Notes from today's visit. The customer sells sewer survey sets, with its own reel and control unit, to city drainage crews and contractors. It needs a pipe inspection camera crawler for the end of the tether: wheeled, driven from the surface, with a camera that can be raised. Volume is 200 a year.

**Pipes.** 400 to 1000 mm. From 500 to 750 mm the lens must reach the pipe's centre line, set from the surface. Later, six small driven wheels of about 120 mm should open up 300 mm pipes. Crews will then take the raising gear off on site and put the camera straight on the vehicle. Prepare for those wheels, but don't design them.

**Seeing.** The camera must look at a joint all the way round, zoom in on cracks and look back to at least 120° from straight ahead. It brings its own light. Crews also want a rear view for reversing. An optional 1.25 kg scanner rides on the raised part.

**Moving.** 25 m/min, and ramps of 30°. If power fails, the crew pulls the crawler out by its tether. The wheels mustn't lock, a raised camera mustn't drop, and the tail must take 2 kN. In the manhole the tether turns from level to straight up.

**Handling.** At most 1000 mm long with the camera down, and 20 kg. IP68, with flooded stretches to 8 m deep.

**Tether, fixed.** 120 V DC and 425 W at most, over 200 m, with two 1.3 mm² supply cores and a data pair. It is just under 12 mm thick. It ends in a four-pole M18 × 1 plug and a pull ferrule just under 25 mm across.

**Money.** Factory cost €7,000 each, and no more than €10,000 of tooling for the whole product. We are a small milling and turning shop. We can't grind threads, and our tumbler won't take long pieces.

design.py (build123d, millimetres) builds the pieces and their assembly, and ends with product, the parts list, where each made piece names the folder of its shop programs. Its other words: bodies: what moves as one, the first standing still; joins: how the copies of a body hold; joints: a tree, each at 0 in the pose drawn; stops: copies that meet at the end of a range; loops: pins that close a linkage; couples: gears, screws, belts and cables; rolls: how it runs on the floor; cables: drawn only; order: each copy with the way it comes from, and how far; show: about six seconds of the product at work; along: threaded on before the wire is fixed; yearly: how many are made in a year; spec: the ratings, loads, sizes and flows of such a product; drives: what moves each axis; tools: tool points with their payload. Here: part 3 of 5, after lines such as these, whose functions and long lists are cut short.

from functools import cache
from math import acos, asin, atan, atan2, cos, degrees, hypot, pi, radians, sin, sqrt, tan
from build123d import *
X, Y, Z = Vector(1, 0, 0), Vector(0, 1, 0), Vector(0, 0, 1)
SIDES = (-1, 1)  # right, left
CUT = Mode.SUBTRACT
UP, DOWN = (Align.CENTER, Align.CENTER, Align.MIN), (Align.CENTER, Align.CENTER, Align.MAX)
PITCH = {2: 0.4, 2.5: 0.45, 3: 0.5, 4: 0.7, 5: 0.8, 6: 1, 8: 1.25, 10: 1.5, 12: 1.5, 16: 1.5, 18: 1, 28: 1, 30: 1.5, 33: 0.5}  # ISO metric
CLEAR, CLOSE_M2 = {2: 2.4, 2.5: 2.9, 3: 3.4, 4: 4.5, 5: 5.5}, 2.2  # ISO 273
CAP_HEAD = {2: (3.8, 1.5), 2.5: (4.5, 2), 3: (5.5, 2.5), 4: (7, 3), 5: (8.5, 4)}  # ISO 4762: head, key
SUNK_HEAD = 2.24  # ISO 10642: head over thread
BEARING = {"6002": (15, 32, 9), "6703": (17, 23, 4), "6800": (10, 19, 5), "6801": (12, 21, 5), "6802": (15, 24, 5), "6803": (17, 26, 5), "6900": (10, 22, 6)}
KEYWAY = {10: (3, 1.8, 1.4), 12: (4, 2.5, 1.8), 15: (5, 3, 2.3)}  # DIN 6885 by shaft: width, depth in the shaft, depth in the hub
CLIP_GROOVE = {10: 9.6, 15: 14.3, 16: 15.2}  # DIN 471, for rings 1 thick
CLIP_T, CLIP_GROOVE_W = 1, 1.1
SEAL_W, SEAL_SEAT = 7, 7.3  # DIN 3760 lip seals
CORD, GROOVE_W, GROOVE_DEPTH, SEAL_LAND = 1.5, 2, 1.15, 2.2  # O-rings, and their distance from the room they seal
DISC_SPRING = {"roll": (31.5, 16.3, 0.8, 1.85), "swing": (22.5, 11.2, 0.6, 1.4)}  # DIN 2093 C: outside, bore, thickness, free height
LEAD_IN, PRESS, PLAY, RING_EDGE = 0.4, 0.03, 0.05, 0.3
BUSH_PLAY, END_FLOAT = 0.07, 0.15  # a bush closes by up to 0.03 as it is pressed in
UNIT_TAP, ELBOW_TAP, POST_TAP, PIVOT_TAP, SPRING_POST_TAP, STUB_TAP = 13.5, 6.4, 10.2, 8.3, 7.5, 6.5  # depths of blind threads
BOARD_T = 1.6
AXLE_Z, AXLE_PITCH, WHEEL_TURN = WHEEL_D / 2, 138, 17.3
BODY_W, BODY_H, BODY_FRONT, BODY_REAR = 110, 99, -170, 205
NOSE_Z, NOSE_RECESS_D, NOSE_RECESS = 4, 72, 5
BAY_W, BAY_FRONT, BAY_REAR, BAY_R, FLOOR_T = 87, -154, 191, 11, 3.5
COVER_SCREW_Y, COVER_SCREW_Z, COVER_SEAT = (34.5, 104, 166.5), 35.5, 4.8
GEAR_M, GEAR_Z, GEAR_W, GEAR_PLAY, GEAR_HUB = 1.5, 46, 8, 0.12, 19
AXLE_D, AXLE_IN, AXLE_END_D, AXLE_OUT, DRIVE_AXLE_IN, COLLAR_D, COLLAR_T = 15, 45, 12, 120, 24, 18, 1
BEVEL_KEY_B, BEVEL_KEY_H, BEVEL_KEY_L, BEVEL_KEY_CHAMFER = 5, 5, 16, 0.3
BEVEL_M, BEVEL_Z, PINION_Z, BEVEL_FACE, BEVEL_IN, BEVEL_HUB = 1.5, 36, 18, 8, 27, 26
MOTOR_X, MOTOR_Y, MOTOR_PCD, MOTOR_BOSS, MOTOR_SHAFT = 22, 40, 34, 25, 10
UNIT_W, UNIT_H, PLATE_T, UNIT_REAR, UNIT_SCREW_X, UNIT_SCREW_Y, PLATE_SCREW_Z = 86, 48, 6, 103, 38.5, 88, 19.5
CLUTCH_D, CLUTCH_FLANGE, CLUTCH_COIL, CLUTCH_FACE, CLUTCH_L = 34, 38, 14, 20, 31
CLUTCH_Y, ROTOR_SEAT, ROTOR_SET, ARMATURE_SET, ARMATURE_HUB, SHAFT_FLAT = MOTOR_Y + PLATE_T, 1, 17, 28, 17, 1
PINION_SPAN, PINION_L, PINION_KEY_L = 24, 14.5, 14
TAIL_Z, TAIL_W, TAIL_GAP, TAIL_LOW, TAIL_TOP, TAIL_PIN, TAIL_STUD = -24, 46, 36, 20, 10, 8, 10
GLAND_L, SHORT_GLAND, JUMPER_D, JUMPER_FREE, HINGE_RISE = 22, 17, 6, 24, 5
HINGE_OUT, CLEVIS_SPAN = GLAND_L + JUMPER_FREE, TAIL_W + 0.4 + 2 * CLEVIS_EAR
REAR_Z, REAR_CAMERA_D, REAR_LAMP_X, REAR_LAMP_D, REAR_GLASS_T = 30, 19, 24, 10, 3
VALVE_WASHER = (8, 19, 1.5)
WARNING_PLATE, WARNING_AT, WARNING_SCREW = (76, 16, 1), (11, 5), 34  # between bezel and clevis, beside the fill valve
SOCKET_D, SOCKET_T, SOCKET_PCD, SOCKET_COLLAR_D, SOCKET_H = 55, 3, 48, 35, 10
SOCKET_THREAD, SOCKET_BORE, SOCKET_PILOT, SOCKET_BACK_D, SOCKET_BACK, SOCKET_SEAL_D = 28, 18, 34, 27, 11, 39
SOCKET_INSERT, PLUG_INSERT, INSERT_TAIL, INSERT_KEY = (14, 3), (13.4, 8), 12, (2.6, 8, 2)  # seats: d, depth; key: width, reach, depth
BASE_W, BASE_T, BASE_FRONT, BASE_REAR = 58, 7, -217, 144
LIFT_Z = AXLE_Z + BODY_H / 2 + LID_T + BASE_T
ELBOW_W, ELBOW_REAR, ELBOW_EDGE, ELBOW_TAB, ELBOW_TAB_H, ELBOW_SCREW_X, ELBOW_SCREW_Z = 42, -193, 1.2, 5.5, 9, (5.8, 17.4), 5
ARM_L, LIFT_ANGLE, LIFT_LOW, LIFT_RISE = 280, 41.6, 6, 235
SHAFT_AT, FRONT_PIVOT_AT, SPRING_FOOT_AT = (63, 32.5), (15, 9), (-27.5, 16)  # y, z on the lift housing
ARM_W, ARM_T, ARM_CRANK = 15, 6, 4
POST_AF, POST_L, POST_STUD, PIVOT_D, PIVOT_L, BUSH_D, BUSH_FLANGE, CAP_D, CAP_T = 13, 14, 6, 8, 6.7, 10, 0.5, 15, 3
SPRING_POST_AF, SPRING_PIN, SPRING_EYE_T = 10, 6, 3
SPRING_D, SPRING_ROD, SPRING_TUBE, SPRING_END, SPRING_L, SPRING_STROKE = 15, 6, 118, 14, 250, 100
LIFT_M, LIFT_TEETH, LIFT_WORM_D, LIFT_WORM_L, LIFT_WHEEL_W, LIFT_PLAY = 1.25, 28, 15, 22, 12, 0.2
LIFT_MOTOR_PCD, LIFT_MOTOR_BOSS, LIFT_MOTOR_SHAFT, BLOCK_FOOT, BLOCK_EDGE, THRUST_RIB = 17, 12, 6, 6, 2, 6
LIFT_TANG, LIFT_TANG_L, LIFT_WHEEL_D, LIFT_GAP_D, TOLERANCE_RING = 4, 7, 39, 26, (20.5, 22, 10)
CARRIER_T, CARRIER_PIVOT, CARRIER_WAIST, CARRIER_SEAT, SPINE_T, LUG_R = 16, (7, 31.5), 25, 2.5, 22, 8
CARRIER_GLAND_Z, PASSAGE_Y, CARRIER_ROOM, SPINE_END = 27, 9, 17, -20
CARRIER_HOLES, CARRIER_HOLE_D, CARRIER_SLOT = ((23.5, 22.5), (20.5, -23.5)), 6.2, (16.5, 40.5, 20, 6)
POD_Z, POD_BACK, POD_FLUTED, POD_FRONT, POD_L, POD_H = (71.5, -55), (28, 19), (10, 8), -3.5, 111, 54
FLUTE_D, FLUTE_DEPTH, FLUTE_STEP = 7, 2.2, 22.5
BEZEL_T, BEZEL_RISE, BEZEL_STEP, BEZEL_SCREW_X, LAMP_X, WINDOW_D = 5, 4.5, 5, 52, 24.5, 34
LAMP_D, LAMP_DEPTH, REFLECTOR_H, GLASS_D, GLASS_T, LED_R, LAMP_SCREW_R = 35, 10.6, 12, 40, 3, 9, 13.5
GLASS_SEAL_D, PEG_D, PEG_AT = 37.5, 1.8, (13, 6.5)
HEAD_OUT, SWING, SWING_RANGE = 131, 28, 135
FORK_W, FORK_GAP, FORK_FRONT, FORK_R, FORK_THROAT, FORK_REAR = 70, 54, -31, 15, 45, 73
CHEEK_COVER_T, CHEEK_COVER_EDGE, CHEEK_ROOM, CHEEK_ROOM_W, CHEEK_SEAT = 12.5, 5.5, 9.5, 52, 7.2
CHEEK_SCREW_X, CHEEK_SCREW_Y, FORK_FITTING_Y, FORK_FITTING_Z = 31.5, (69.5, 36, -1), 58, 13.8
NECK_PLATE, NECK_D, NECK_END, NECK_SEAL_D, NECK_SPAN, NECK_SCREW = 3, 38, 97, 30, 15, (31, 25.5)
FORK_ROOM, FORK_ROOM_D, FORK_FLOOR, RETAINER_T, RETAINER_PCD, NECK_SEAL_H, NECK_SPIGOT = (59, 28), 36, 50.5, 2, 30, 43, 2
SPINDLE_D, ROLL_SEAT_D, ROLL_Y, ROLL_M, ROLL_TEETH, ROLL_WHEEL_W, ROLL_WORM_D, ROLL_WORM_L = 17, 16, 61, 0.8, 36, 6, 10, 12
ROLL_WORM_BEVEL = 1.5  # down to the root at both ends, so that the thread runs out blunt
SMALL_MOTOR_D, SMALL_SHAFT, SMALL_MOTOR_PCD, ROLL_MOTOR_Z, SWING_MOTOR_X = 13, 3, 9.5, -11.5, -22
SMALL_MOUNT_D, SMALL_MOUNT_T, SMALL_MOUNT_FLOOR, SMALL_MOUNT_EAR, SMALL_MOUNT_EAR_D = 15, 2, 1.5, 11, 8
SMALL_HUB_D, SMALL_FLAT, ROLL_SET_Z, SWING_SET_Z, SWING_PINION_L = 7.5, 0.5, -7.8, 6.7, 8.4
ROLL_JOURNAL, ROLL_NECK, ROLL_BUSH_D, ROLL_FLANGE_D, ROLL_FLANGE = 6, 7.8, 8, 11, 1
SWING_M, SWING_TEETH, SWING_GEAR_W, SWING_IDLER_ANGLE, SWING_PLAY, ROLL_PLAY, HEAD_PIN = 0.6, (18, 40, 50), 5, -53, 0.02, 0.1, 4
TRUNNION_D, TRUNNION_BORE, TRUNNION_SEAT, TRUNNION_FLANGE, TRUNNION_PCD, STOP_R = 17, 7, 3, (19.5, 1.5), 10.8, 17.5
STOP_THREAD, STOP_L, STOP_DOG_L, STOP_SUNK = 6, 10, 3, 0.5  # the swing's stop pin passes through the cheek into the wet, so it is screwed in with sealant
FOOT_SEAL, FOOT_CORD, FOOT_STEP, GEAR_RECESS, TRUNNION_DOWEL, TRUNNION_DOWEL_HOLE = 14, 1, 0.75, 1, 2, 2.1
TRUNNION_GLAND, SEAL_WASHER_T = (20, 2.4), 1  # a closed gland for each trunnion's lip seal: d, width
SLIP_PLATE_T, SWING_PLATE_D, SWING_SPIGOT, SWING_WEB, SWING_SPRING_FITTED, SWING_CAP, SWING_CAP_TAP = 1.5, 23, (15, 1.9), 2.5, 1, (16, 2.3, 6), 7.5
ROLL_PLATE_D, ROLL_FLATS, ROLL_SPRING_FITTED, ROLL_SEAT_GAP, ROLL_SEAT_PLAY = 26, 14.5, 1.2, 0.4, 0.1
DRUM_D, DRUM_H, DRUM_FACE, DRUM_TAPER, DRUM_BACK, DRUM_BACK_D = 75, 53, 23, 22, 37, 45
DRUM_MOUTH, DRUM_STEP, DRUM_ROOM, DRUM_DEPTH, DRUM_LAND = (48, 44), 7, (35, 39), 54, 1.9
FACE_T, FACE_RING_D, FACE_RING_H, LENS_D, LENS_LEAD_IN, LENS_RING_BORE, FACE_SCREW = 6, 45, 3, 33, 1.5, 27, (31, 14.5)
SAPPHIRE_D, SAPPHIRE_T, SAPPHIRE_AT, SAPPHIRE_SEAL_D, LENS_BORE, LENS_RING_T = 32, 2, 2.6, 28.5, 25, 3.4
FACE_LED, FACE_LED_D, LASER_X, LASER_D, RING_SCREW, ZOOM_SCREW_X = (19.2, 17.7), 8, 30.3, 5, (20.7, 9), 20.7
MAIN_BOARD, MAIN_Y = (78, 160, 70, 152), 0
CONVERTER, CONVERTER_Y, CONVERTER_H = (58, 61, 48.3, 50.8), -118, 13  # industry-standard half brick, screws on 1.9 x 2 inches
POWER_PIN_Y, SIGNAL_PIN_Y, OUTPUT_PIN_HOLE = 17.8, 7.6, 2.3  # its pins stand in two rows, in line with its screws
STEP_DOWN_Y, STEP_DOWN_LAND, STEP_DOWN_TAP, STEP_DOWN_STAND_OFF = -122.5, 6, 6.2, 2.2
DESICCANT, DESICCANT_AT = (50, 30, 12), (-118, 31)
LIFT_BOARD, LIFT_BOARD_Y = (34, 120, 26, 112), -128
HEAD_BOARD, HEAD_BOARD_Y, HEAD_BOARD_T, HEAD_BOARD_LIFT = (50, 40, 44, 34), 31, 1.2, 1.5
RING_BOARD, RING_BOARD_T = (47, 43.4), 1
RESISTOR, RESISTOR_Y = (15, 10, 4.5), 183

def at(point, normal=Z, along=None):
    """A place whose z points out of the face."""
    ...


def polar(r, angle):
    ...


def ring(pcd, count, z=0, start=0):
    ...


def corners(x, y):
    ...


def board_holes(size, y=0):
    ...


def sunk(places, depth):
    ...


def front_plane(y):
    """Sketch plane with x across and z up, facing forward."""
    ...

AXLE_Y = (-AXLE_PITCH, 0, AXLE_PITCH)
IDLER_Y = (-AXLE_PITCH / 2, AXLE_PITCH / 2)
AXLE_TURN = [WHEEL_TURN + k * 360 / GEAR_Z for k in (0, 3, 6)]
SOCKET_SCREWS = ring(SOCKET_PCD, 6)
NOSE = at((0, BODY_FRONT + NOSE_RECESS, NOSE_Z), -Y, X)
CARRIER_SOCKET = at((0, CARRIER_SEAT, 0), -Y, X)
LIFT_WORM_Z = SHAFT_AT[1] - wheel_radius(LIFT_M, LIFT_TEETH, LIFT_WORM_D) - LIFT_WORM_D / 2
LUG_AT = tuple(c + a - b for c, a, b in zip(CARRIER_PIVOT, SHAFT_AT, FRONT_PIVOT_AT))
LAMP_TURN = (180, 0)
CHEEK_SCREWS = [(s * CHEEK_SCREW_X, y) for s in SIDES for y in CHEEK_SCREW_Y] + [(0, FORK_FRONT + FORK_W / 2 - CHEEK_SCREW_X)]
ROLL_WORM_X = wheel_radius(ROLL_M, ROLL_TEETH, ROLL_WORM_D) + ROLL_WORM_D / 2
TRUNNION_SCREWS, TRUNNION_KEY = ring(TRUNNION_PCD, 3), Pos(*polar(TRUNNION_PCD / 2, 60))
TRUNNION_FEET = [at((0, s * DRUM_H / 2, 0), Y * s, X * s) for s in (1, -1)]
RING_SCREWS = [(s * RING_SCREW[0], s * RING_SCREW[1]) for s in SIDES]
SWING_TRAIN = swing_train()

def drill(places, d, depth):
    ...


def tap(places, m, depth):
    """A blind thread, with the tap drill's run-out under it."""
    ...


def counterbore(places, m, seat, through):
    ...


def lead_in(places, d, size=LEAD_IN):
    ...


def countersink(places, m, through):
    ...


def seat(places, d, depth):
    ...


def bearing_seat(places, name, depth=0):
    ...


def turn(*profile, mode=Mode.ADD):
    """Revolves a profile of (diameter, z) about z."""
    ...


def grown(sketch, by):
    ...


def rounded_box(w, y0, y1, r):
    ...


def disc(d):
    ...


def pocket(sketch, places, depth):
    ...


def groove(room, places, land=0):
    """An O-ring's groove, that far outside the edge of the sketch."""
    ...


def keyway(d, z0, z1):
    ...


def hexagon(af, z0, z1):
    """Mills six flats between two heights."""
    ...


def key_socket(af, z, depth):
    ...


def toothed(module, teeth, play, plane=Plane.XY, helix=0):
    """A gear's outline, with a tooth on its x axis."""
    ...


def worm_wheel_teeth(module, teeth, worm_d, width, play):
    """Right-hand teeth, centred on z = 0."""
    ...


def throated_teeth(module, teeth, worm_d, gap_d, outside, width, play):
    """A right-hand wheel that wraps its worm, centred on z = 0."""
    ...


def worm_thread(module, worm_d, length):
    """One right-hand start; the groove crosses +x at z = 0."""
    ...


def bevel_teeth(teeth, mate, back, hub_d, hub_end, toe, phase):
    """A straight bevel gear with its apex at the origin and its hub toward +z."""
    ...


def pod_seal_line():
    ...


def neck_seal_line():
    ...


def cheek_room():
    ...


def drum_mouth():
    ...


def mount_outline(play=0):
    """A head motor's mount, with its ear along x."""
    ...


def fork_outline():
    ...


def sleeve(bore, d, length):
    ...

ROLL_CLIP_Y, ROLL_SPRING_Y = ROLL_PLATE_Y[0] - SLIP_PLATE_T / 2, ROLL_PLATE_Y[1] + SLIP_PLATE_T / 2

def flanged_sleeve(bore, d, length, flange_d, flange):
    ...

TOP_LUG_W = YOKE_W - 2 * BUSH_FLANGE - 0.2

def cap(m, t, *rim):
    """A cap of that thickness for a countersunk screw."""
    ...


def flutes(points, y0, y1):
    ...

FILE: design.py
def make_carrier():
    w, r, reach = BASE_W / 2, POD_H / 2, (POD_L - POD_H) / 2
    upper, lower = POD_Z[0] - r, POD_Z[1] + r
    with BuildPart() as carrier:
        with BuildSketch(front_plane(0)) as plate:
            half = [(w, POD_Z[0]), (w, 22), (w + 2.5, 12), (w + 2.5, -8), (CARRIER_WAIST, -23), (w + 9, lower - 6)]
            Polygon(*half[::-1], *[(-x, z) for x, z in half], align=None)
            with Locations(*[(0, z) for z in POD_Z]):
                SlotOverall(POD_L, POD_H)
            fillet([v for v in plate.vertices() if lower - 1 < v.Y < upper + 1], 4.5)
        extrude(amount=CARRIER_T, dir=Y)
        with BuildSketch(front_plane(CARRIER_T)) as spine:
            with Locations((0, POD_Z[0])):
                SlotOverall(POD_L, POD_H)
                Rectangle(TOP_LUG_W, POD_Z[0] - SPINE_END, align=(Align.CENTER, Align.MAX))
            fillet([v for v in spine.vertices() if abs(v.X) < TOP_LUG_W / 2 + 1], 6.5)
        extrude(amount=SPINE_T - CARRIER_T, dir=Y)
        flutes([(s * (w + 2.5 + FLUTE_D / 2 - FLUTE_DEPTH), z) for s in SIDES for z in (-9, 2, 13)], 3, CARRIER_T)
        for z, back, fluted in zip(POD_Z, POD_BACK, POD_FLUTED):
            with BuildSketch(front_plane(POD_FRONT)):
                with Locations((0, z)):
                    SlotOverall(POD_L, POD_H)
            extrude(amount=back - POD_FRONT, dir=Y)
            spots = [polar(r + FLUTE_D / 2 - FLUTE_DEPTH, (k - 0.5) * FLUTE_STEP) for k in range(-2, 4)]
            flutes([(s * (reach + u), z + v) for s in SIDES for u, v in spots], fluted, back)
        with BuildSketch(Plane.YZ):  # lug
            with Locations(LUG_AT):
                Circle(LUG_R)
                Rectangle(LUG_AT[0] - SPINE_T, 2 * LUG_R, align=(Align.MAX, Align.CENTER))
        extrude(amount=TOP_LUG_W / 2, both=True)
        drill([at((TOP_LUG_W / 2, *LUG_AT), X)], PIVOT_D - 0.02, TOP_LUG_W)
        tap([at((s * w, *CARRIER_PIVOT), X * s) for s in SIDES], POST_STUD, POST_TAP)
        drill([at((s * x, 0, z), -Y) for s in SIDES for x, z in CARRIER_HOLES], CARRIER_HOLE_D, CARRIER_T)
        with BuildSketch(front_plane(0)):
            with Locations(*[(s * CARRIER_SLOT[0], CARRIER_SLOT[1]) for s in SIDES]):
                SlotOverall(*CARRIER_SLOT[2:])
        extrude(amount=CARRIER_T - 4, dir=Y, mode=CUT)
        drill([at((0, 0, 0), -Y)], SOCKET_D + 0.2, CARRIER_SEAT)
        seat([CARRIER_SOCKET], SOCKET_PILOT, SOCKET_BACK + 1)
        drill([CARRIER_SOCKET * Pos(0, 1.5)], SOCKET_PILOT - 4, CARRIER_ROOM)
        groove(disc(SOCKET_SEAL_D), [CARRIER_SOCKET])
        tap([CARRIER_SOCKET * p for p in SOCKET_SCREWS], 3, 7)
        pods = [at((0, POD_FRONT, z), -Y, X) for z in POD_Z]
        drill([p * Pos(s * LAMP_X, 0) for p in pods for s in SIDES], LAMP_D + 0.6, LAMP_DEPTH)
        for pod, back in zip(pods, POD_BACK):
            pocket(rounded_box(2 * LAMP_X - 16, -8, 8, 4.5), [pod], back - POD_FRONT - 4)
        groove(pod_seal_line(), pods)
        tap([p * Pos(s * BEZEL_SCREW_X, 0) for p in pods for s in SIDES], 3, 6)
        tap([p * q * screw for p in pods for q in LAMPS for screw in LAMP_SCREWS], 2, 4.2)
        top, bottom = Pos(0, PASSAGE_Y, POD_Z[0] + r), at((0, PASSAGE_Y, POD_Z[1] - r), -Z)
        drill([top], 8.5, POD_Z[0] + r)  # wire passages
        tap([top], 10, 7)
        drill([bottom], 6.8, r - POD_Z[1] - 8)
        tap([bottom], 8, 10)
        gland = [at((0, SPINE_T, CARRIER_GLAND_Z), Y)]
        tap(gland, 16, 8)
        drill(gland, 14.5, SPINE_T - PASSAGE_Y)
    return carrier.part


LAMPS = [Pos(s * LAMP_X, 0, -LAMP_DEPTH) * Rot(0, 0, angle) for s, angle in zip(SIDES, LAMP_TURN)]
LAMP_SCREWS = ring(2 * LAMP_SCREW_R, 3, 0, 60)[::2]
LEDS = [polar(LED_R, 120 * k) for k in range(3)]
PEGS = [(PEG_AT[0], s * PEG_AT[1]) for s in SIDES]


def make_bezel():
    with BuildPart() as bezel:
        with BuildSketch():
            SlotOverall(POD_L - 1, POD_H - 1)
        extrude(amount=BEZEL_T)
        chamfer(bezel.edges().group_by(Axis.Z)[-1], 1.5)
        with BuildSketch(Plane.XY.offset(BEZEL_T)):
            SlotOverall(POD_L - 2 * BEZEL_STEP + 1, POD_H - 2 * BEZEL_STEP + 1)
        extrude(amount=BEZEL_RISE)
        chamfer(bezel.edges().group_by(Axis.Z)[-1], 1)
        top = BEZEL_T + BEZEL_RISE
        drill([Pos(s * LAMP_X, 0, top) for s in SIDES], WINDOW_D, top)
        glasses = [at((s * LAMP_X, 0, 0), -Z) for s in SIDES]
        seat(glasses, GLASS_D + 0.4, GLASS_AT + GLASS_T)
        groove(disc(GLASS_SEAL_D), sunk(glasses, GLASS_AT + GLASS_T))
        counterbore([Pos(s * BEZEL_SCREW_X, 0, top) for s in SIDES], 3, BEZEL_RISE, top)
    return bezel.part


GLASS_AT = BOARD_T + REFLECTOR_H - LAMP_DEPTH + 0.1


def make_glass_ring():
    """Stands on the carrier and holds a lamp's glass against its O-ring, and against the water"""
    with BuildPart() as spacer:
        sleeve(LAMP_D + 0.6, GLASS_D + 0.3, GLASS_AT)
    return spacer.part


# ---- Head ----
CHEEKS = [at((0, 0, s * FORK_W / 2), Z * s, X * s) for s in (1, -1)]
FORK_BACK = at((0, FORK_REAR, 0), Y, -X)
SWING_MOUNT, ROLL_MOUNT = at((SWING_MOTOR_X, ROLL_Y, FORK_W / 2), Z, X), at((ROLL_WORM_X, ROLL_Y, -FORK_W / 2), -Z, -X)
MOUNT_EAR, SMALL_MOTOR_SCREWS = Pos(SMALL_MOUNT_EAR, 0), ring(SMALL_MOTOR_PCD, 2, 0, 90)
ROLL_MOUNT_L = FORK_W / 2 + ROLL_MOTOR_Z + SMALL_MOUNT_FLOOR
HEAD_BOARD_SCREWS = [CHEEKS[1] * Pos(x, y) for x, y in board_holes(HEAD_BOARD, HEAD_BOARD_Y)]
ROLL_SET, SWING_SET = at((0, -SMALL_HUB_D / 2, ROLL_SET_Z), -Y), at((SMALL_HUB_D / 2, 0, SWING_SET_Z), X)
WIRE_HOLE, GLAND_TOP = (-4, ROLL_Y - 1), BEARING["6703"][2] + SEAL_WASHER_T


def make_fork():
    h = FORK_W / 2
    with BuildPart() as fork:
        extrude(fork_outline(), amount=h, both=True)
        with BuildSketch():
            with Locations((0, FORK_THROAT)):
                Rectangle(FORK_W, FORK_W + FORK_THROAT, align=(Align.CENTER, Align.MAX))
        extrude(amount=FORK_GAP / 2, both=True, mode=CUT)
        pocket(rounded_box(40, -19, 19, 11), [at((0, FORK_THROAT, 0), -Y, X)], 2.5)  # room for the drum's swing
        pocket(rounded_box(FORK_ROOM[0], -FORK_ROOM[1] / 2, FORK_ROOM[1] / 2, 4.5), [FORK_BACK], FORK_REAR - FORK_FLOOR)
        drill([FORK_BACK], FORK_ROOM_D, FORK_REAR - FORK_FLOOR)
        pocket(rounded_box(3.2, -5, 5, 1.55), [FORK_BACK], FORK_REAR - FORK_FLOOR + 1.5)  # drives the slip ring
        groove(neck_seal_line(), [FORK_BACK])
        tap([FORK_BACK * Pos(x, y) for x, y in corners(*NECK_SCREW)], 2.5, 5.8)
        bearing_seat(CHEEKS, "6703", GLAND_TOP)
        seat(sunk(CHEEKS, GLAND_TOP), *TRUNNION_GLAND)
        drill(CHEEKS, TRUNNION_D + 0.3, h)
        groove(cheek_room(), CHEEKS, SEAL_LAND)
        tap([c * Pos(x, y) for c in CHEEKS for x, y in CHEEK_SCREWS], 2.5, 5.7)
        mounts = [SWING_MOUNT, ROLL_MOUNT]
        pocket(mount_outline(0.1), mounts, SMALL_MOUNT_T)
        tap([p * MOUNT_EAR for p in sunk(mounts, SMALL_MOUNT_T)], 2.5, 6.8)
        drill([SWING_MOUNT], SMALL_MOTOR_D, h)
        drill([ROLL_MOUNT], SMALL_MOUNT_D, h)
        drill([Pos(ROLL_WORM_X, ROLL_Y, h)], ROLL_BUSH_D, h)
        drill([Pos(p.X, p.Y, h) for p in SWING_TRAIN[1:3]], HEAD_PIN, 5.5)
        drill([at((*WIRE_HOLE, -h), -Z)], 9, h)
        drill([at((0, STOP_R, h))], STOP_THREAD, h)
        tap(HEAD_BOARD_SCREWS, 2, 4)
        tap([at((-h, FORK_FITTING_Y, FORK_FITTING_Z), -X)], 8, 11)
        tap([at((-h, FORK_FITTING_Y, -FORK_FITTING_Z), -X)], 10, 7.5)
    return fork.part


def make_cheek_cover():
    with BuildPart() as cover:
        extrude(fork_outline(), amount=CHEEK_COVER_T)
        chamfer(cover.edges().group_by(Axis.Z)[-1], CHEEK_COVER_EDGE)
        extrude(cheek_room(), amount=CHEEK_ROOM, mode=CUT)
        counterbore([Pos(x, y, CHEEK_COVER_T) for x, y in CHEEK_SCREWS], 2.5, CHEEK_COVER_T - CHEEK_SEAT, CHEEK_COVER_T)
    return cover.part


RETAINER_SCREWS = ring(RETAINER_PCD, 3, 0, 90)
ROLL_SPAN = NECK_SPIGOT + NECK_SPAN


def make_neck_plate():
    """z points aft from the fork. Its spigot, cut with the bearings' seat, sets the roll worm's centre distance."""
    end = NECK_END - FORK_REAR
    with BuildPart() as neck:
        Box(FORK_W, FORK_W, NECK_PLATE, align=UP)
        Cylinder(NECK_D / 2, end, align=UP)
        chamfer(neck.edges().group_by(Axis.Z)[-1], 1)
        Cylinder(FORK_ROOM_D / 2 - 0.015, NECK_SPIGOT, align=DOWN)
        chamfer(neck.edges().group_by(Axis.Z)[0], LEAD_IN)
        bearing_seat([at((0, 0, -NECK_SPIGOT), -Z)], "6803", ROLL_SPAN)
        seat([Pos(0, 0, end)], NECK_SEAL_D, SEAL_SEAT)
        drill([Pos(0, 0, end)], 23, end)
        drill([Pos(x, y, NECK_PLATE) for x, y in corners(*NECK_SCREW)], CLEAR[2.5], NECK_PLATE)
        tap([p * Rot(180, 0, 0) for p in sunk(RETAINER_SCREWS, NECK_SPIGOT)], 2, 4.8)
    return neck.part


def make_retainer():
    """Holds the roll bearings"""
    with BuildPart() as retainer:
        sleeve(23, FORK_ROOM_D - 0.6, RETAINER_T)
        countersink([p * Rot(180, 0, 0) for p in RETAINER_SCREWS], 2, RETAINER_T)
    return retainer.part


def make_roll_spacer():
    with BuildPart() as spacer:
        sleeve(SPINDLE_D + 0.1, SPINDLE_D + 2.8, ROLL_SPAN - 2 * BEARING["6803"][2])
    return spacer.part


def make_roll_wheel():
    """Turns on the spindle when its friction plates slip"""
    with BuildPart() as wheel:
        worm_wheel_teeth(ROLL_M, ROLL_TEETH, ROLL_WORM_D, ROLL_WHEEL_W, ROLL_PLAY)
        seat([Pos(0, 0, ROLL_WHEEL_W / 2)], ROLL_SEAT_D, ROLL_WHEEL_W)
    return wheel.part


def make_roll_plate():
    with BuildSketch() as hole:
        Circle(ROLL_SEAT_D / 2 + PLAY)
        Rectangle(ROLL_FLATS, ROLL_PLATE_D, mode=Mode.INTERSECT)
    with BuildPart() as plate:
        with BuildSketch():
            Circle(ROLL_PLATE_D / 2)
            add(hole.sketch, mode=CUT)
        extrude(amount=SLIP_PLATE_T)
    return plate.part


SPRING_SEAT_L = FORK_REAR - NECK_SPIGOT - ROLL_SPRING_Y - ROLL_SPRING_FITTED


def make_spring_seat():
    """Stands on the roll bearing's inner ring, and backs the rim of the disc spring"""
    d, neck, flange = DISC_SPRING["roll"][0], SPINDLE_D + 2.8, SPRING_SEAT_L - RETAINER_T - ROLL_SEAT_GAP
    with BuildPart() as part:
        turn((ROLL_SEAT_D, 0), (d, 0), (d, flange), (neck, flange), (neck, SPRING_SEAT_L), (ROLL_SEAT_D + 2 * LEAD_IN, SPRING_SEAT_L), (ROLL_SEAT_D, SPRING_SEAT_L - LEAD_IN))
    return part.part


def motor_face(z, thickness):
    """The holes for a head motor's shaft and its two face screws."""
    drill([Pos(0, 0, z)], SMALL_SHAFT + 1, thickness)
    countersink(sunk(SMALL_MOTOR_SCREWS, -z), 2, thickness)


def make_swing_motor_mount():
    """Lies flush in the upper cheek, with the motor hanging from it"""
    with BuildPart() as mount:
        extrude(mount_outline(), amount=SMALL_MOUNT_T, dir=Z)
        motor_face(SMALL_MOUNT_T, SMALL_MOUNT_T)
        countersink([MOUNT_EAR * Pos(0, 0, SMALL_MOUNT_T)], 2.5, SMALL_MOUNT_T)
    return mount.part


def make_roll_motor_mount():
    """A cup that reaches in from the lower cheek to the motor's face"""
    d, end = SMALL_MOUNT_D - PLAY, ROLL_MOUNT_L
    with BuildPart() as mount:
        extrude(mount_outline(-PLAY / 2), amount=SMALL_MOUNT_T, dir=Z)
        turn((0, SMALL_MOUNT_T), (d, SMALL_MOUNT_T), (d, end - 0.3), (d - 0.6, end), (0, end))
        drill([at((0, 0, 0), -Z)], SMALL_MOTOR_D, end - SMALL_MOUNT_FLOOR)
        motor_face(end, SMALL_MOUNT_FLOOR)
        countersink([MOUNT_EAR * Rot(180, 0, 0)], 2.5, SMALL_MOUNT_T)
    return mount.part


ROLL_WORM_END, ROLL_BORE_END = FORK_W / 2 + ROLL_FLANGE + 0.1, ROLL_MOTOR_Z + 16


def make_roll_bush():
    """Carries the roll worm, and takes its thrust both ways"""
    with BuildPart() as bush:
        flanged_sleeve(ROLL_JOURNAL, ROLL_BUSH_D + PRESS, (FORK_W - FORK_ROOM[1]) / 2, ROLL_FLANGE_D, ROLL_FLANGE)
    return bush.part


def make_roll_worm():
    tip, a, hub = ROLL_WORM_D + 2 * ROLL_M, ROLL_WORM_L / 2, ROLL_MOTOR_Z + SMALL_MOUNT_FLOOR + 0.5
    d, shoulder, end, crest = ROLL_JOURNAL - BUSH_PLAY, FORK_ROOM[1] / 2 - 0.1, ROLL_WORM_END, a - ROLL_WORM_BEVEL
    with BuildPart() as worm:
        turn((0, hub), (SMALL_HUB_D, hub), (SMALL_HUB_D, -a), (ROLL_NECK, -a), (tip, -crest), (tip, crest), (ROLL_NECK, a), (ROLL_NECK, shoulder), (d, shoulder), (d, end - 0.3), (d - 0.6, end), (0, end))
        worm_thread(ROLL_M, ROLL_WORM_D, ROLL_WORM_L)
        drill([at((0, 0, hub), -Z)], SMALL_SHAFT, ROLL_BORE_END - hub)
        tap([Pos(0, 0, end)], 3, STUB_TAP)
        drill([ROLL_SET], 2, SMALL_HUB_D / 2)
    return worm.part


def small_gear(teeth, bore, hub_d, hub_end):
    extrude(toothed(SWING_M, teeth, SWING_PLAY), amount=SWING_GEAR_W)
    Cylinder(hub_d / 2, hub_end, align=UP)
    drill([Pos(0, 0, hub_end)], bore, hub_end)
    lead_in([at((0, 0, 0), -Z)], bore, 0.3)


def make_swing_pinion():
    with BuildPart() as gear:
        small_gear(SWING_TEETH[0], SMALL_SHAFT, SMALL_HUB_D, SWING_PINION_L)
        drill([SWING_SET], 2, SMALL_HUB_D / 2)
    return gear.part


def make_swing_idler():
    with BuildPart() as gear:
        small_gear(SWING_TEETH[1], HEAD_PIN + 0.03, SMALL_HUB_D, CHEEK_ROOM - 0.4)
    return gear.part


def make_swing_gear():
    """Turns on the drive trunnion's spigot when its web slips"""
    with BuildPart() as gear:
        extrude(toothed(SWING_M, SWING_TEETH[2], SWING_PLAY), amount=SWING_GEAR_W)
        drill([Pos(0, 0, SWING_GEAR_W)], SWING_SPIGOT[0], SWING_GEAR_W)
        drill([at((0, 0, 0), -Z)], SWING_PLATE_D + 0.4, GEAR_RECESS)
        drill([Pos(0, 0, SWING_GEAR_W)], SWING_PLATE_D + 0.4, SWING_GEAR_W - GEAR_RECESS - SWING_WEB)
    return gear.part


def make_swing_plate():
    """Its three slots key it to the heads of the drive trunnion's screws"""
    with BuildPart() as plate:
        with BuildSketch():
            Circle(SWING_PLATE_D / 2)
            Circle(SWING_CAP[2] / 2 + 0.5, mode=CUT)
            with PolarLocations(TRUNNION_PCD / 4 + 0.1, 3):
                SlotCenterToCenter(TRUNNION_PCD / 2 + 0.2, CAP_HEAD[2][0] + 0.15, mode=CUT)
        extrude(amount=SLIP_PLATE_T)
    return plate.part


TRUNNION_JOURNAL = (FOOT_STEP + 0.5 - TRUNNION_SEAT, (FORK_W - DRUM_H) / 2 + PLAY)
TRUNNION_TOP = (FORK_W - DRUM_H) / 2 + TRUNNION_FLANGE[1]
SPIGOT_TOP, SWING_SPRING_Z = TRUNNION_TOP + SWING_SPIGOT[1], TRUNNION_TOP + SWING_WEB + SLIP_PLATE_T
SWING_CAP_L = SWING_SPRING_Z + SWING_SPRING_FITTED + SWING_CAP[1] - SPIGOT_TOP


def make_swing_cap():
    """Screwed home on its stem, it holds the disc spring at its fitted height"""
    (d, t, stem), top = SWING_CAP, SWING_CAP_L
    pilot, under = DISC_SPRING["swing"][1] - 0.2, top - t
    with BuildPart() as part:
        cap(3, top, (stem, 0), (stem, under - 0.7), (pilot, under - 0.7), (pilot, under), (d, under), (d, top - LEAD_IN), (d - 2 * LEAD_IN, top))
    return part.part


def trunnion(bore, top, *head):
    """z runs outward from the drum's flat. It slides in, and is dowelled and screwed; its journal is induction-hardened and plunge-ground."""
    d, (start, flange), foot = TRUNNION_D - 0.01, TRUNNION_JOURNAL, -TRUNNION_SEAT
    step = foot + FOOT_STEP
    turn((bore, foot), (FOOT_SEAL + 0.2, foot), (FOOT_SEAL + 0.2, step), (d - 0.6, step), (d, start), (d, flange), (TRUNNION_FLANGE[0], flange), *head, (bore, top))
    drill(sunk(TRUNNION_SCREWS, -top), CLOSE_M2, top - foot)
    drill(sunk([TRUNNION_KEY], -top), TRUNNION_DOWEL_HOLE, top - foot)


def make_trunnion():
    """The lower one passes the camera's plugs end first"""
    with BuildPart() as pin:
        trunnion(TRUNNION_BORE, TRUNNION_TOP, (TRUNNION_FLANGE[0], TRUNNION_TOP))
    return pin.part


def make_drive_trunnion():
    """The upper one has the swing gear's friction face and spigot"""
    under, d = TRUNNION_JOURNAL[1] + 0.3, SWING_SPIGOT[0] - PRESS
    with BuildPart() as pin:
        trunnion(0, SPIGOT_TOP, (TRUNNION_FLANGE[0], under), (SWING_PLATE_D, under), (SWING_PLATE_D, TRUNNION_TOP), (d, TRUNNION_TOP), (d, SPIGOT_TOP - 0.15), (d - 0.3, SPIGOT_TOP))
        tap([Pos(0, 0, SPIGOT_TOP)], 3, SWING_CAP_TAP)
    return pin.part


def make_seal_washer():
    """Closes the gland of a trunnion's seal; the bearing's outer ring holds it down, and its inner ring runs clear"""
    _, d, _ = BEARING["6703"]
    bore, t = TRUNNION_D + 0.3, SEAL_WASHER_T
    with BuildPart() as washer:
        turn((bore, 0), (d - 0.1, 0), (d - 0.1, t), (d - 2, t), (d - 2, t - 0.3), (bore, t - 0.3))
    return washer.part


def make_drum():
    """z is the line of sight, from the swing axis; y is along the swing axis."""
    mouth = [Pos(0, 0, DRUM_FACE)]
    flat = at((0, DRUM_H / 2, 0), Y, -Z)
    with BuildPart() as drum:
        turn((0, DRUM_FACE), (DRUM_D, DRUM_FACE), (DRUM_D, -DRUM_TAPER), (DRUM_BACK_D, -DRUM_BACK), (0, -DRUM_BACK))
        Box(2 * DRUM_D, DRUM_H, 2 * DRUM_D, mode=Mode.INTERSECT)
        pocket(drum_mouth(), mouth, DRUM_STEP)
        pocket(rounded_box(DRUM_ROOM[0], -DRUM_ROOM[1] / 2, DRUM_ROOM[1] / 2, 6.5), mouth, DRUM_DEPTH)
        groove(drum_mouth(), mouth, DRUM_LAND)
        tap([mouth[0] * Pos(x, y) for x, y in corners(*FACE_SCREW)], 2.5, 5.5)
        tap([Pos(s * ZOOM_SCREW_X, 0, DRUM_FACE - DRUM_STEP) for s in SIDES], 2, 4.5)
        seat(TRUNNION_FEET, TRUNNION_D, TRUNNION_SEAT)
        drill(TRUNNION_FEET, TRUNNION_BORE, DRUM_H / 2)
        drill([foot * p for foot in TRUNNION_FEET for p in TRUNNION_SCREWS], 2, DRUM_H / 2)
        drill([foot * TRUNNION_KEY for foot in TRUNNION_FEET], TRUNNION_DOWEL, DRUM_H / 2)
        with BuildSketch() as track:  # the stop pin's track
            SlotArc(Edge.make_circle(STOP_R, start_angle=-SWING_RANGE - 1, end_angle=SWING_RANGE + 1), HEAD_PIN + 1)
        pocket(track.sketch, [flat], 2.5)
    return drum.part

def make_faceplate():
    top, r = FACE_T + FACE_RING_H, FACE_RING_D
    front = lambda points: [Pos(x, y, FACE_T) for x, y in points]
    lasers = [(s * LASER_X, 0) for s in SIDES]
    with BuildPart() as face:
        with BuildSketch():
            Circle(DRUM_D / 2)
            Rectangle(2 * DRUM_D, DRUM_H, mode=Mode.INTERSECT)
        extrude(amount=FACE_T)
        chamfer(face.edges().group_by(Axis.Z)[-1], 1.5)
        turn((0, FACE_T), (r, FACE_T), (r, top - 1.5), (r - 3, top), (0, top))
        tap([Pos(0, 0, top)], LENS_D, top - SAPPHIRE_AT - 2 * PITCH[LENS_D])
        lead_in([Pos(0, 0, top)], LENS_D, LENS_LEAD_IN)
        drill([Pos(0, 0, top)], LENS_BORE, top)
        groove(disc(SAPPHIRE_SEAL_D), [Pos(0, 0, SAPPHIRE_AT)])
        drill(sunk(front(corners(*FACE_LED)), -FACE_RING_H), FACE_LED_D + 0.2, FACE_RING_H + 2.3)
        drill(front(corners(*FACE_LED)), FACE_LED_D - 1.2, FACE_T)
        drill(front(lasers), 3.6, FACE_T)
        lead_in(front(lasers), 3.6, 1.8)
        drill([at((x, y, 0), -Z) for x, y in lasers], LASER_D + 0.1, 3.5)
        counterbore(front(corners(*FACE_SCREW)), 2.5, 2.2, FACE_T)
        tap([at((x, y, 0), -Z) for x, y in RING_SCREWS], 2, 3.7)
    return face.part


LENS_RING_HOLES, SPANNER_HOLE = ring(LENS_RING_BORE + 3, 2, LENS_RING_T, 90), (1.2, 1.5)


def make_lens_ring():
    """The black ring that screws the window down on its O-ring."""
    d, t = LENS_D, LENS_RING_T
    with BuildPart() as clamp:
        turn((LENS_RING_BORE, 0), (d - 0.6, 0), (d, 0.3), (d, t - 0.3), (d - 0.6, t), (LENS_RING_BORE + 0.6, t), (LENS_RING_BORE, t - 0.3))
        drill(LENS_RING_HOLES, *SPANNER_HOLE)  # for a pin spanner
    return clamp.part


# ---- Bare boards
def board(size, thickness, hole, pins=()):
    with BuildPart() as plate:
        with BuildSketch():
            RectangleRounded(*size[:2], 3)
        extrude(amount=thickness)
        drill([Pos(x, y, thickness) for x, y in board_holes(size)], hole, thickness)
        if pins:
            drill([Pos(x, y, thickness) for x, y in pins], OUTPUT_PIN_HOLE, thickness)
    return plate.part


def make_main_board():
    return board(MAIN_BOARD, BOARD_T, 3.2)


def make_supply_board():
    return board(CONVERTER, BOARD_T, 3.2, [(-CONVERTER[2] / 2, s * POWER_PIN_Y) for s in SIDES])


def make_lift_board():
    return board(LIFT_BOARD, BOARD_T, 2.7)


def make_head_board():
    return board(HEAD_BOARD, HEAD_BOARD_T, 2.2)


def make_lamp_board():
    with BuildPart() as plate:
        Cylinder(LAMP_D / 2, BOARD_T, align=UP)
        drill(sunk(LAMP_SCREWS, -BOARD_T), 2.2, BOARD_T)
        drill([Pos(x, y, BOARD_T) for x, y in PEGS], PEG_D + 0.2, BOARD_T)
    return plate.part


def make_ring_board():
    with BuildPart() as plate:
        with BuildSketch():
            RectangleRounded(*RING_BOARD, 4.5)
            Circle(LENS_D / 2, mode=CUT)
        extrude(amount=RING_BOARD_T)
        drill([Pos(x, y, RING_BOARD_T) for x, y in RING_SCREWS], CLOSE_M2, RING_BOARD_T)
    return plate.part


# ---- Bought parts ----
@cache
def make_screw(m, length):
    """ISO 4762."""
    head, key = CAP_HEAD[m]
    with BuildPart() as screw:
        turn((0, -length), (0.76 * m, -length), (m, 0.12 * m - length), (m, 0), (head, 0), (head, 0.9 * m), (head - 0.2 * m, m), (0, m))
        key_socket(key, m, 0.55 * m)
    return screw.part


@cache
def make_sunk_screw(m, length):
    """ISO 10642."""
    with BuildPart() as screw:
        turn((0, -length), (0.8 * m, -length), (m, 0.1 * m - length), (m, (1 - SUNK_HEAD) * m / 2), (SUNK_HEAD * m, 0), (0, 0))
        key_socket({2: 1.3, 2.5: 1.5, 3: 2, 4: 2.5, 5: 3}[m], 0, 0.44 * m)
    return screw.part


def make_grease_plug():
    """ISO 7380 M4 x 4."""
    with BuildPart() as screw:
        with BuildSketch(Plane.XZ):
            with BuildLine():
                Polyline((1.6, 2.2), (0, 2.2), (0, -4), (1.6, -4), (2, -3.6), (2, 0), (3.8, 0), (3.8, 0.4))
                RadiusArc((3.8, 0.4), (1.6, 2.2), -4.4)
            make_face()
        revolve(axis=Axis.Z)
        key_socket(2.5, 2.2, 1.6)
    return screw.part


@cache
def make_set_screw(m, length):
    """ISO 4026."""
    with BuildPart() as screw:
        turn((0, -length), (0.76 * m, -length), (m, 0.12 * m - length), (m, 0), (0, 0))
        key_socket(m / 2, 0, min(0.52 * m, length / 2))
    return screw.part


def make_swing_stop_pin():
    """ISO 4028. Its dog point runs in the drum's track."""
    m, shoulder, c = STOP_THREAD, STOP_DOG_L - STOP_L, 0.2
    with BuildPart() as screw:
        turn((0, -STOP_L), (HEAD_PIN - 2 * c, -STOP_L), (HEAD_PIN, c - STOP_L), (HEAD_PIN, shoulder), (0.76 * m, shoulder), (m, shoulder + 0.12 * m), (m, 0), (0, 0))
        key_socket(m / 2, 0, 0.52 * m)
    return screw.part


@cache
def make_dowel(d, length):
    """ISO 2338."""
    with BuildPart() as pin:
        turn((0, 0), (0.8 * d, 0), (d, 0.1 * d), (d, length - 0.1 * d), (0.8 * d, length), (0, length))
    return pin.part


def make_spring_pin(d, length):
    """ISO 8752, as it sits in its hole below z = 0; its slot faces -y, the line of the load."""
    wall = d / 5
    with BuildPart() as pin:
        with Locations((0, 0, -length / 2)):
            Cylinder(d / 2, length)
            chamfer(pin.edges().filter_by(GeomType.CIRCLE), wall, 0.5 * wall)
            Cylinder(d / 2 - wall, length, mode=CUT)
        with Locations((0, -d / 2, -length / 2)):
            Box(0.12 * d, d, length, mode=CUT)
    return pin.part


@cache
def make_washer(bore, d, thickness):
    with BuildPart() as washer:
        turn((bore, 0), (d, 0), (d, thickness), (bore, thickness))
    return washer.part


def make_inner_ring(name):
    bore, d, w = BEARING[name]
    outer, c = bore + 0.32 * (d - bore), RING_EDGE
    with BuildPart() as race:
        turn((bore, c), (bore + 2 * c, 0), (outer, 0), (outer, w), (bore + 2 * c, w), (bore, w - c))
    return race.part


def make_outer_ring(name):
    bore, d, w = BEARING[name]
    inner, land, c = bore + 0.32 * (d - bore) + 0.2, d - 0.32 * (d - bore), RING_EDGE
    with BuildPart() as race:
        turn((inner, c), (land, c), (land, 0), (d - 2 * c, 0), (d, c), (d, w - c), (d - 2 * c, w), (land, w), (land, w - c), (inner, w - c))
    return race.part


def make_lip_seal(bore, d):
    """DIN 3760 sizes; its outer side lies on z = 0."""
    # Type DC: one sprung lip holds the gas in, the other the water out
    h = d - bore
    with BuildPart() as seal:
        turn((d, 0), (d, SEAL_W), (d - 0.28 * h, SEAL_W), (d - 0.28 * h, 2), (bore + 3.6, 2), (bore + 4.2, 6.5), (bore + 3, 6.5), (bore, 5.2), (bore, 4.8), (bore + 2.4, 1.8), (bore, 0.7), (bore, 0.3), (bore + 3, 0))
    return seal.part


def make_trunnion_seal():
    """A PTFE cup whose two lips a spring spreads; its heel lies on z = 0, and it opens downward to the water."""
    bore, (d, width) = TRUNNION_D - 0.01, TRUNNION_GLAND
    with BuildPart() as seal:
        turn((bore + 0.2, 0), (d, 0), (d, 0.2 - width), (d - 0.7, 0.2 - width), (d - 0.9, -0.7), (bore + 0.9, -0.7), (bore + 0.7, 0.2 - width), (bore, 0.2 - width), (bore, 0.8 - width))
    return seal.part


def make_disc_spring(axis, fitted):
    """It has its free height, and so stands in the faces at z = 0 and z = fitted, which press its bore's edge and its rim."""
    d, bore, t, free = DISC_SPRING[axis]
    low = (fitted - free) / 2
    with BuildPart() as spring:
        turn((bore, low), (d, low + free - t), (d, low + free), (bore, low + t))
    return spring.part


def make_o_ring(bore, cord=CORD):
    with BuildPart() as o_ring:
        Torus((bore + cord) / 2, cord / 2)
    return o_ring.part


def make_cord(room, land=0):
    """An O-ring as it lies in its groove under z = 0."""
    path = grown(room, land).moved(Pos(0, 0, CORD / 2 - GROOVE_DEPTH))
    with BuildPart() as o_ring:
        with BuildSketch(Plane(path @ 0, z_dir=path % 0)):
            Circle(CORD / 2)
        sweep(path=path)
    return o_ring.part


def make_key(d, length, form="A"):
    """DIN 6885, as it lies in a shaft of that size along z; form AB has one square end."""
    w, depth, _ = KEYWAY[d]
    with BuildPart() as key:
        with BuildSketch(Plane((d / 2 - depth, 0, 0), x_dir=Z, z_dir=X)):
            SlotOverall(length, w)
            if form == "AB":
                Rectangle(length / 2, w, align=(Align.MAX, Align.CENTER))
        extrude(amount=w)
    return key.part


def make_bevel_key():
    """DIN 6885 A; it lies along x, on the floor of its keyseat."""
    with BuildPart() as key:
        with BuildSketch():
            SlotOverall(BEVEL_KEY_L, BEVEL_KEY_B)
        extrude(amount=BEVEL_KEY_H)
        chamfer(key.faces().sort_by(Axis.Z)[0].edges() + key.faces().sort_by(Axis.Z)[-1].edges(), BEVEL_KEY_CHAMFER)
    return key.part


def make_tolerance_ring():
    """A split strip of spring steel that is sprung into the hub's groove."""
    bore, d, width = TOLERANCE_RING
    with BuildPart() as strip:
        with BuildSketch():
            Circle((d + PRESS) / 2)
            Circle((bore - PRESS) / 2, mode=CUT)
            Rectangle(d, 1, align=(Align.MIN, Align.CENTER), mode=CUT)
        extrude(amount=width / 2, both=True)
    return strip.part


def make_circlip(d):
    """DIN 471."""
    r = CLIP_GROOVE[d] / 2
    with BuildPart() as clip:
        with BuildSketch():
            with Locations((-0.4, 0)):
                Circle(r + 1.6)
            with Locations((r + 1, -2.2), (r + 1, 2.2)):
                Circle(1.6)
                Circle(0.6, mode=CUT)
            Circle(r, mode=CUT)
            Rectangle(d, 1, align=(Align.MIN, Align.CENTER), mode=CUT)
        extrude(amount=CLIP_T)
    return clip.part


def make_gland(m, af, cable, length=GLAND_L):
    nut = length - 7
    with BuildPart() as gland:
        turn((cable, -6), (m, -6), (m, 0), (1.1 * af, 0), (1.1 * af, 4), (0.85 * af, 4), (0.85 * af, length / 2 - 3), (1.1 * af, length / 2 - 3), (1.1 * af, nut), (0.95 * af, nut), (0.92 * af, length - 3), (0.7 * af, length), (cable, length))
        hexagon(af, 0, nut)
    return gland.part


def make_valve():
    with BuildPart() as valve:
        turn((0, -5), (8, -5), (8, VALVE_WASHER[2]), (17, VALVE_WASHER[2]), (17, 2.5), (15, 2.5), (15, 4), (8, 5), (8, 7), (11, 7), (11, 17.3), (9.6, 18), (0, 18))
        hexagon(10, 7, 18)
    return valve.part


def make_screw_plug():
    with BuildPart() as stopper:
        turn((0, -5), (10, -5), (10, 0), (17, 0), (17, 3.5), (14.5, 4.5), (0, 4.5))
        hexagon(15, 1, 4.5)
        key_socket(5, 4.5, 3)
    return stopper.part


def make_motor_case(profile, shaft, holes=(), m=0):
    """A gear motor's case, with its face on z = 0 and its body below."""
    with BuildPart() as case:
        turn((0, profile[0][1]), *profile, (0, profile[-1][1]))
        drill([Pos(0, 0, profile[-1][1])], shaft + 0.2, profile[-1][1] + 5)
        if holes:
            drill(holes, m, 2.5 * m)
    return case.part


def make_motor_shaft(d, length, flat, plain, flats=1):
    with BuildPart() as shaft:
        turn((0, -5), (d, -5), (d, length - 0.3), (d - 0.6, length), (0, length))
        with Locations((0, 0, plain)), PolarLocations(d / 2 - flat, flats):
            Box(d, d, length, align=(Align.MIN, Align.CENTER, Align.MIN), mode=CUT)
    return shaft.part


DRIVE_MOTOR = [(36, -144), (36, -130), (40, -130), (40, -55), (42, -55), (42, 0), (MOTOR_BOSS, 0), (MOTOR_BOSS, 2.5)]
LIFT_MOTOR = [(20, -84), (20, -76), (22, -76), (22, 0), (LIFT_MOTOR_BOSS, 0), (LIFT_MOTOR_BOSS, 2)]
ROLL_MOTOR, SWING_MOTOR = ([(SMALL_MOTOR_D, -length), (SMALL_MOTOR_D, 0)] for length in (32, 40))


def make_clutch_coil():
    with BuildPart() as coil:
        turn((21, 0), (CLUTCH_FLANGE, 0), (CLUTCH_FLANGE, 2), (CLUTCH_D, 2), (CLUTCH_D, CLUTCH_COIL), (21, CLUTCH_COIL))
    return coil.part


def d_bore(z0, z1):
    with BuildSketch(Plane.XY.offset(z0)) as bore:
        Circle(MOTOR_SHAFT / 2)
        with Locations((MOTOR_SHAFT - SHAFT_FLAT, 0)):
            Rectangle(MOTOR_SHAFT, MOTOR_SHAFT, mode=CUT)
    extrude(bore.sketch, amount=z1 - z0, mode=CUT)


def make_clutch_rotor():
    """Stops against the end of the motor shaft's flat, which sets its gap to the coil."""
    with BuildPart() as rotor:
        turn((0, ROTOR_SEAT), (20.6, ROTOR_SEAT), (20.6, CLUTCH_COIL + 0.3), (CLUTCH_D - 1, CLUTCH_COIL + 0.3), (CLUTCH_D - 1, CLUTCH_FACE), (0, CLUTCH_FACE))
        d_bore(ROTOR_SEAT, CLUTCH_FACE)
        drill([at((CLUTCH_D / 2, 0, ROTOR_SET), X)], 4, CLUTCH_D / 2)
    return rotor.part


def make_clutch_armature():
    with BuildPart() as armature:
        turn((0, CLUTCH_FACE), (CLUTCH_D - 1, CLUTCH_FACE), (CLUTCH_D - 1, CLUTCH_FACE + 5), (ARMATURE_HUB, CLUTCH_FACE + 5), (ARMATURE_HUB, CLUTCH_L), (0, CLUTCH_L))
        d_bore(CLUTCH_FACE, CLUTCH_L)
        drill([at((CLUTCH_D / 2, 0, ARMATURE_SET), X)], 4, CLUTCH_D / 2)
    return armature.part


def make_bevel_wheel():
    with BuildPart() as gear:
        bevel_teeth(BEVEL_Z, PINION_Z, 17.5, BEVEL_HUB, BAY_W / 2 - 1 - MOTOR_X, 11.5, -AXLE_TURN[2])
        with Locations((0, 0, BEVEL_IN - MOTOR_X)):
            Cylinder(BEVEL_HUB / 2, BEVEL_FACE, align=UP)
            Cylinder(GEAR_HUB / 2, AXLE_IN - BEVEL_IN, align=UP)
        Cylinder(AXLE_D / 2, AXLE_IN, align=UP, mode=CUT)
        keyway(AXLE_D, 0, AXLE_IN)
    return gear.part


PINION_BACK = AXLE_PITCH - UNIT_REAR - COLLAR_T


def make_bevel_pinion():
    with BuildPart() as gear:
        bevel_teeth(PINION_Z, BEVEL_Z, 28.5, 18, PINION_BACK, PINION_BACK - PINION_L, 0)
        Cylinder(MOTOR_SHAFT / 2, PINION_BACK, align=UP, mode=CUT)
        keyway(MOTOR_SHAFT, 0, PINION_BACK)
    return gear.part


def make_lift_wheel():
    with BuildPart() as wheel:
        throated_teeth(LIFT_M, LIFT_TEETH, LIFT_WORM_D, LIFT_GAP_D, LIFT_WHEEL_D, LIFT_WHEEL_W, LIFT_PLAY)
        seat([Pos(0, 0, LIFT_WHEEL_W / 2)], TOLERANCE_RING[1], LIFT_WHEEL_W)
    return wheel.part


def make_insert(d, length):
    """A connector's insert with its key, tail and shoulder; it mates on z = 0."""
    width, reach, depth = INSERT_KEY
    with BuildPart() as insert:
        turn((0, 0), (d - 0.1, 0), (d - 0.1, length), (INSERT_TAIL - 0.1, length), (INSERT_TAIL - 0.1, length + 2.5), (0, length + 2.5))
        with BuildSketch():
            with Locations((0, reach / 2)):
                SlotOverall(reach - PLAY, width - PLAY, rotation=90)
        extrude(amount=depth - 0.1)
    return insert.part


def make_brake_resistor():
    with BuildPart() as resistor:
        Box(*RESISTOR, align=UP)
        drill([Pos(0, 0, RESISTOR[2])], CLEAR[3], RESISTOR[2])
    return resistor.part


def spring_eye(z, way):
    with BuildSketch(Plane.YZ) as eye:
        with Locations((0, z)):
            Circle(6)
            with Locations((0, way * SPRING_END / 2)):
                Rectangle(11, SPRING_END)
            Circle(SPRING_PIN / 2 + 0.05, mode=CUT)
    extrude(eye.sketch, amount=SPRING_EYE_T / 2, both=True)


def make_spring_tube():
    """z runs from its eye toward the rod."""
    a, b = SPRING_END, SPRING_END + SPRING_TUBE
    with BuildPart() as tube:
        turn((0, a - 1), (SPRING_D - 3, a - 1), (SPRING_D, a + 1), (SPRING_D, b - 14), (SPRING_D - 1.4, b - 13), (SPRING_D, b - 12), (SPRING_D, b - 1), (SPRING_D - 2, b), (SPRING_ROD + 0.1, b), (SPRING_ROD + 0.1, a + 3), (0, a + 3))
        spring_eye(0, 1)
    return tube.part


def make_spring_rod():
    """z runs from its eye toward the tube."""
    with BuildPart() as rod:
        turn((0, 6), (9, 6), (9, SPRING_END + 3), (SPRING_ROD, SPRING_END + 3), (SPRING_ROD, SPRING_L - SPRING_TUBE), (0, SPRING_L - SPRING_TUBE))
        with BuildSketch(Plane.YZ):
            Circle(6)
            with Locations((0, 4)):
                Rectangle(8, 8)
            Circle(SPRING_PIN / 2 + 0.05, mode=CUT)
        extrude(amount=SPRING_EYE_T / 2, both=True)
    return rod.part


@cache
def make_round(d, length):
    with BuildPart() as part:
        Cylinder(d / 2, length, align=UP)
    return part.part


def make_reflector():
    """Three cups over the LEDs; two pegs locate it on the board, and the glass keeps it there."""
    with BuildPart() as reflector:
        with BuildSketch(Plane.XY.offset(REFLECTOR_H)):
            Circle(LAMP_D / 2)
        extrude(amount=4 - REFLECTOR_H)
        with Locations(*[(x, y, -1.2) for x, y in PEGS]):
            Cylinder(PEG_D / 2, 5.2, align=UP)
        with Locations(*LEDS):
            Cone(4.2, 6.5, 4, align=UP)
            Cone(3.2, 9.8, REFLECTOR_H, align=UP, mode=CUT)
    return reflector.part


def make_module(size, height, hole=3.2):
    """A potted module with four mounting feet."""
    with BuildPart() as module:
        Box(*size[:2], height, align=UP)
        drill([Pos(x, y, height) for x, y in board_holes(size)], hole, height)
        drill([Pos(x, y, height) for x, y in board_holes(size)], 7, height - 3)
    return module.part


def make_step_down():
    """A half brick that is screwed down through its board, which rests on four stand-offs."""
    with BuildPart() as module:
        Box(*CONVERTER[:2], CONVERTER_H - STEP_DOWN_STAND_OFF, align=UP)
        with Locations(*board_holes(CONVERTER)):
            Cylinder(3, CONVERTER_H, align=UP)
        drill([Pos(x, y, CONVERTER_H) for x, y in board_holes(CONVERTER)], 3.2, CONVERTER_H)
    return module.part


def make_zoom_camera():
    """z is the line of sight, from its mounting ears."""
    with BuildPart() as camera:
        extrude(rounded_box(DRUM_ROOM[0] - 3, 3.5 - DRUM_ROOM[1] / 2, DRUM_ROOM[1] / 2 - 3.5, 6), amount=-42)
        extrude(rounded_box(DRUM_MOUTH[0] - 1, -5, 5, 3), amount=1.5)
        barrel, tip = DRUM_STEP - 0.3, DRUM_STEP + SAPPHIRE_AT - 0.3
        turn((0, 0), (32, 0), (32, barrel), (24, barrel), (24, tip), (22, tip), (22, tip - 1), (19, tip - 1), (19, tip - 2), (15, tip - 2.5), (15, tip - 1.5), (11, tip - 1.5), (9, tip - 3), (0, tip - 2.2))
        drill([Pos(s * ZOOM_SCREW_X, 0, 1.5) for s in SIDES], CLEAR[2], 1.5)
    return camera.part


def make_tether_socket():
    with BuildPart() as socket:
        turn((0, -10), (18, -10), (18, 0), (24, 0), (24, 4), (20, 4), (20, 16), (15, 16), (15, 6), (0, 6))
        hexagon(22, 0, 4)
    return socket.part


def make_slip_ring_rotor():
    with BuildPart() as rotor:
        turn((0, -3), (4, -3), (4, 0), (9, 0), (9, 2.5), (0, 2.5))
        with Locations((0, 0, 2.5)):
            Box(3, 6, ROLL_CLIP_Y - FORK_FLOOR - 3.6, align=UP)  # drive tab
    return rotor.part


def make_desiccant():
    with BuildPart() as pack:
        extrude(rounded_box(DESICCANT[0], -DESICCANT[1] / 2, DESICCANT[1] / 2, 5), amount=DESICCANT[2])
    return pack.part


# ---- Where the links stand ----
BODY = Pos(0, 0, AXLE_Z)
LID = BODY * Pos(0, 0, BODY_H / 2)
LIFT = Pos(0, 0, LIFT_Z)
REACH = Vector(0, *polar(ARM_L, 180 - LIFT_ANGLE))
SHAFT_POINT, FOOT_POINT, SPRING_FOOT = (Vector(0, y, LIFT_Z + z) for y, z in (SHAFT_AT, FRONT_PIVOT_AT, SPRING_FOOT_AT))
CARRIER = Pos(FOOT_POINT + REACH - Vector(0, *CARRIER_PIVOT))
HEAD = CARRIER * Pos(0, -HEAD_OUT, 0)
DRUM = HEAD * Rot(0, 0, -SWING) * at((0, 0, 0), -Y, X)
FACE = DRUM * Pos(0, 0, DRUM_FACE)
ELBOW = BODY * at((0, ELBOW_REAR, NOSE_Z), -Y, X)
CLEVIS = BODY * at((0, BODY_REAR, TAIL_Z), Y, -X)
TAIL = CLEVIS * Pos(0, 0, HINGE_OUT)
TAIL_HINGE = (TAIL * Pos(0, HINGE_RISE)).position
REAR = BODY * at((0, BODY_REAR, REAR_Z), Y, -X)
WARNING = BODY * at((WARNING_AT[0], BODY_REAR, WARNING_AT[1]), Y, -X)
SOCKETS = [BODY * NOSE, CARRIER * CARRIER_SOCKET]
PODS = [CARRIER * at((0, POD_FRONT, z), -Y, X) for z in POD_Z]
NECK = HEAD * FORK_BACK
FLIP = Rot(180, 0, 0)
STATIONS = [(s, k) for s in SIDES for k in range(3)]
WHEELS = [(s, k) for s, k in STATIONS if k != 1]
IDLERS = [(s, y) for s in SIDES for y in IDLER_Y]
EAR_HOLES = [(y, COVER_SCREW_Z) for y in COVER_SCREW_Y[1:]]
GUARD_HOLES = [(-y, COVER_SCREW_Z) for y in COVER_SCREW_Y[:2]]


def out(z):
    return Pos(0, 0, z)


def on_side(s, y, x):
    return BODY * at((s * x, y, 0), X * s, Y * s)


def on_axle(s, k, x):
    return on_side(s, AXLE_Y[k], x) * Rot(0, 0, AXLE_TURN[k])


def aft(x, y):
    return BODY * at((x, y, 0), Y, X)


def on_drive(s, y):
    """On a motor's axis, with the flats and the key upward."""
    return BODY * at((s * MOTOR_X, y, 0), Y, Z)


def on_arm(s):
    return at(SHAFT_POINT, X * s, (0, *polar(1, 180 - LIFT_ANGLE - ARM_CRANK)))


def across(point, s, x):
    return at(point + X * s * x, X * s, REACH)


def on_worm(y, way=1):
    return LIFT * at((0, y, LIFT_WORM_Z), Y * way, -X * way)


def on_roll(y, way=1):
    return HEAD * at((0, y, 0), Y * way, X)
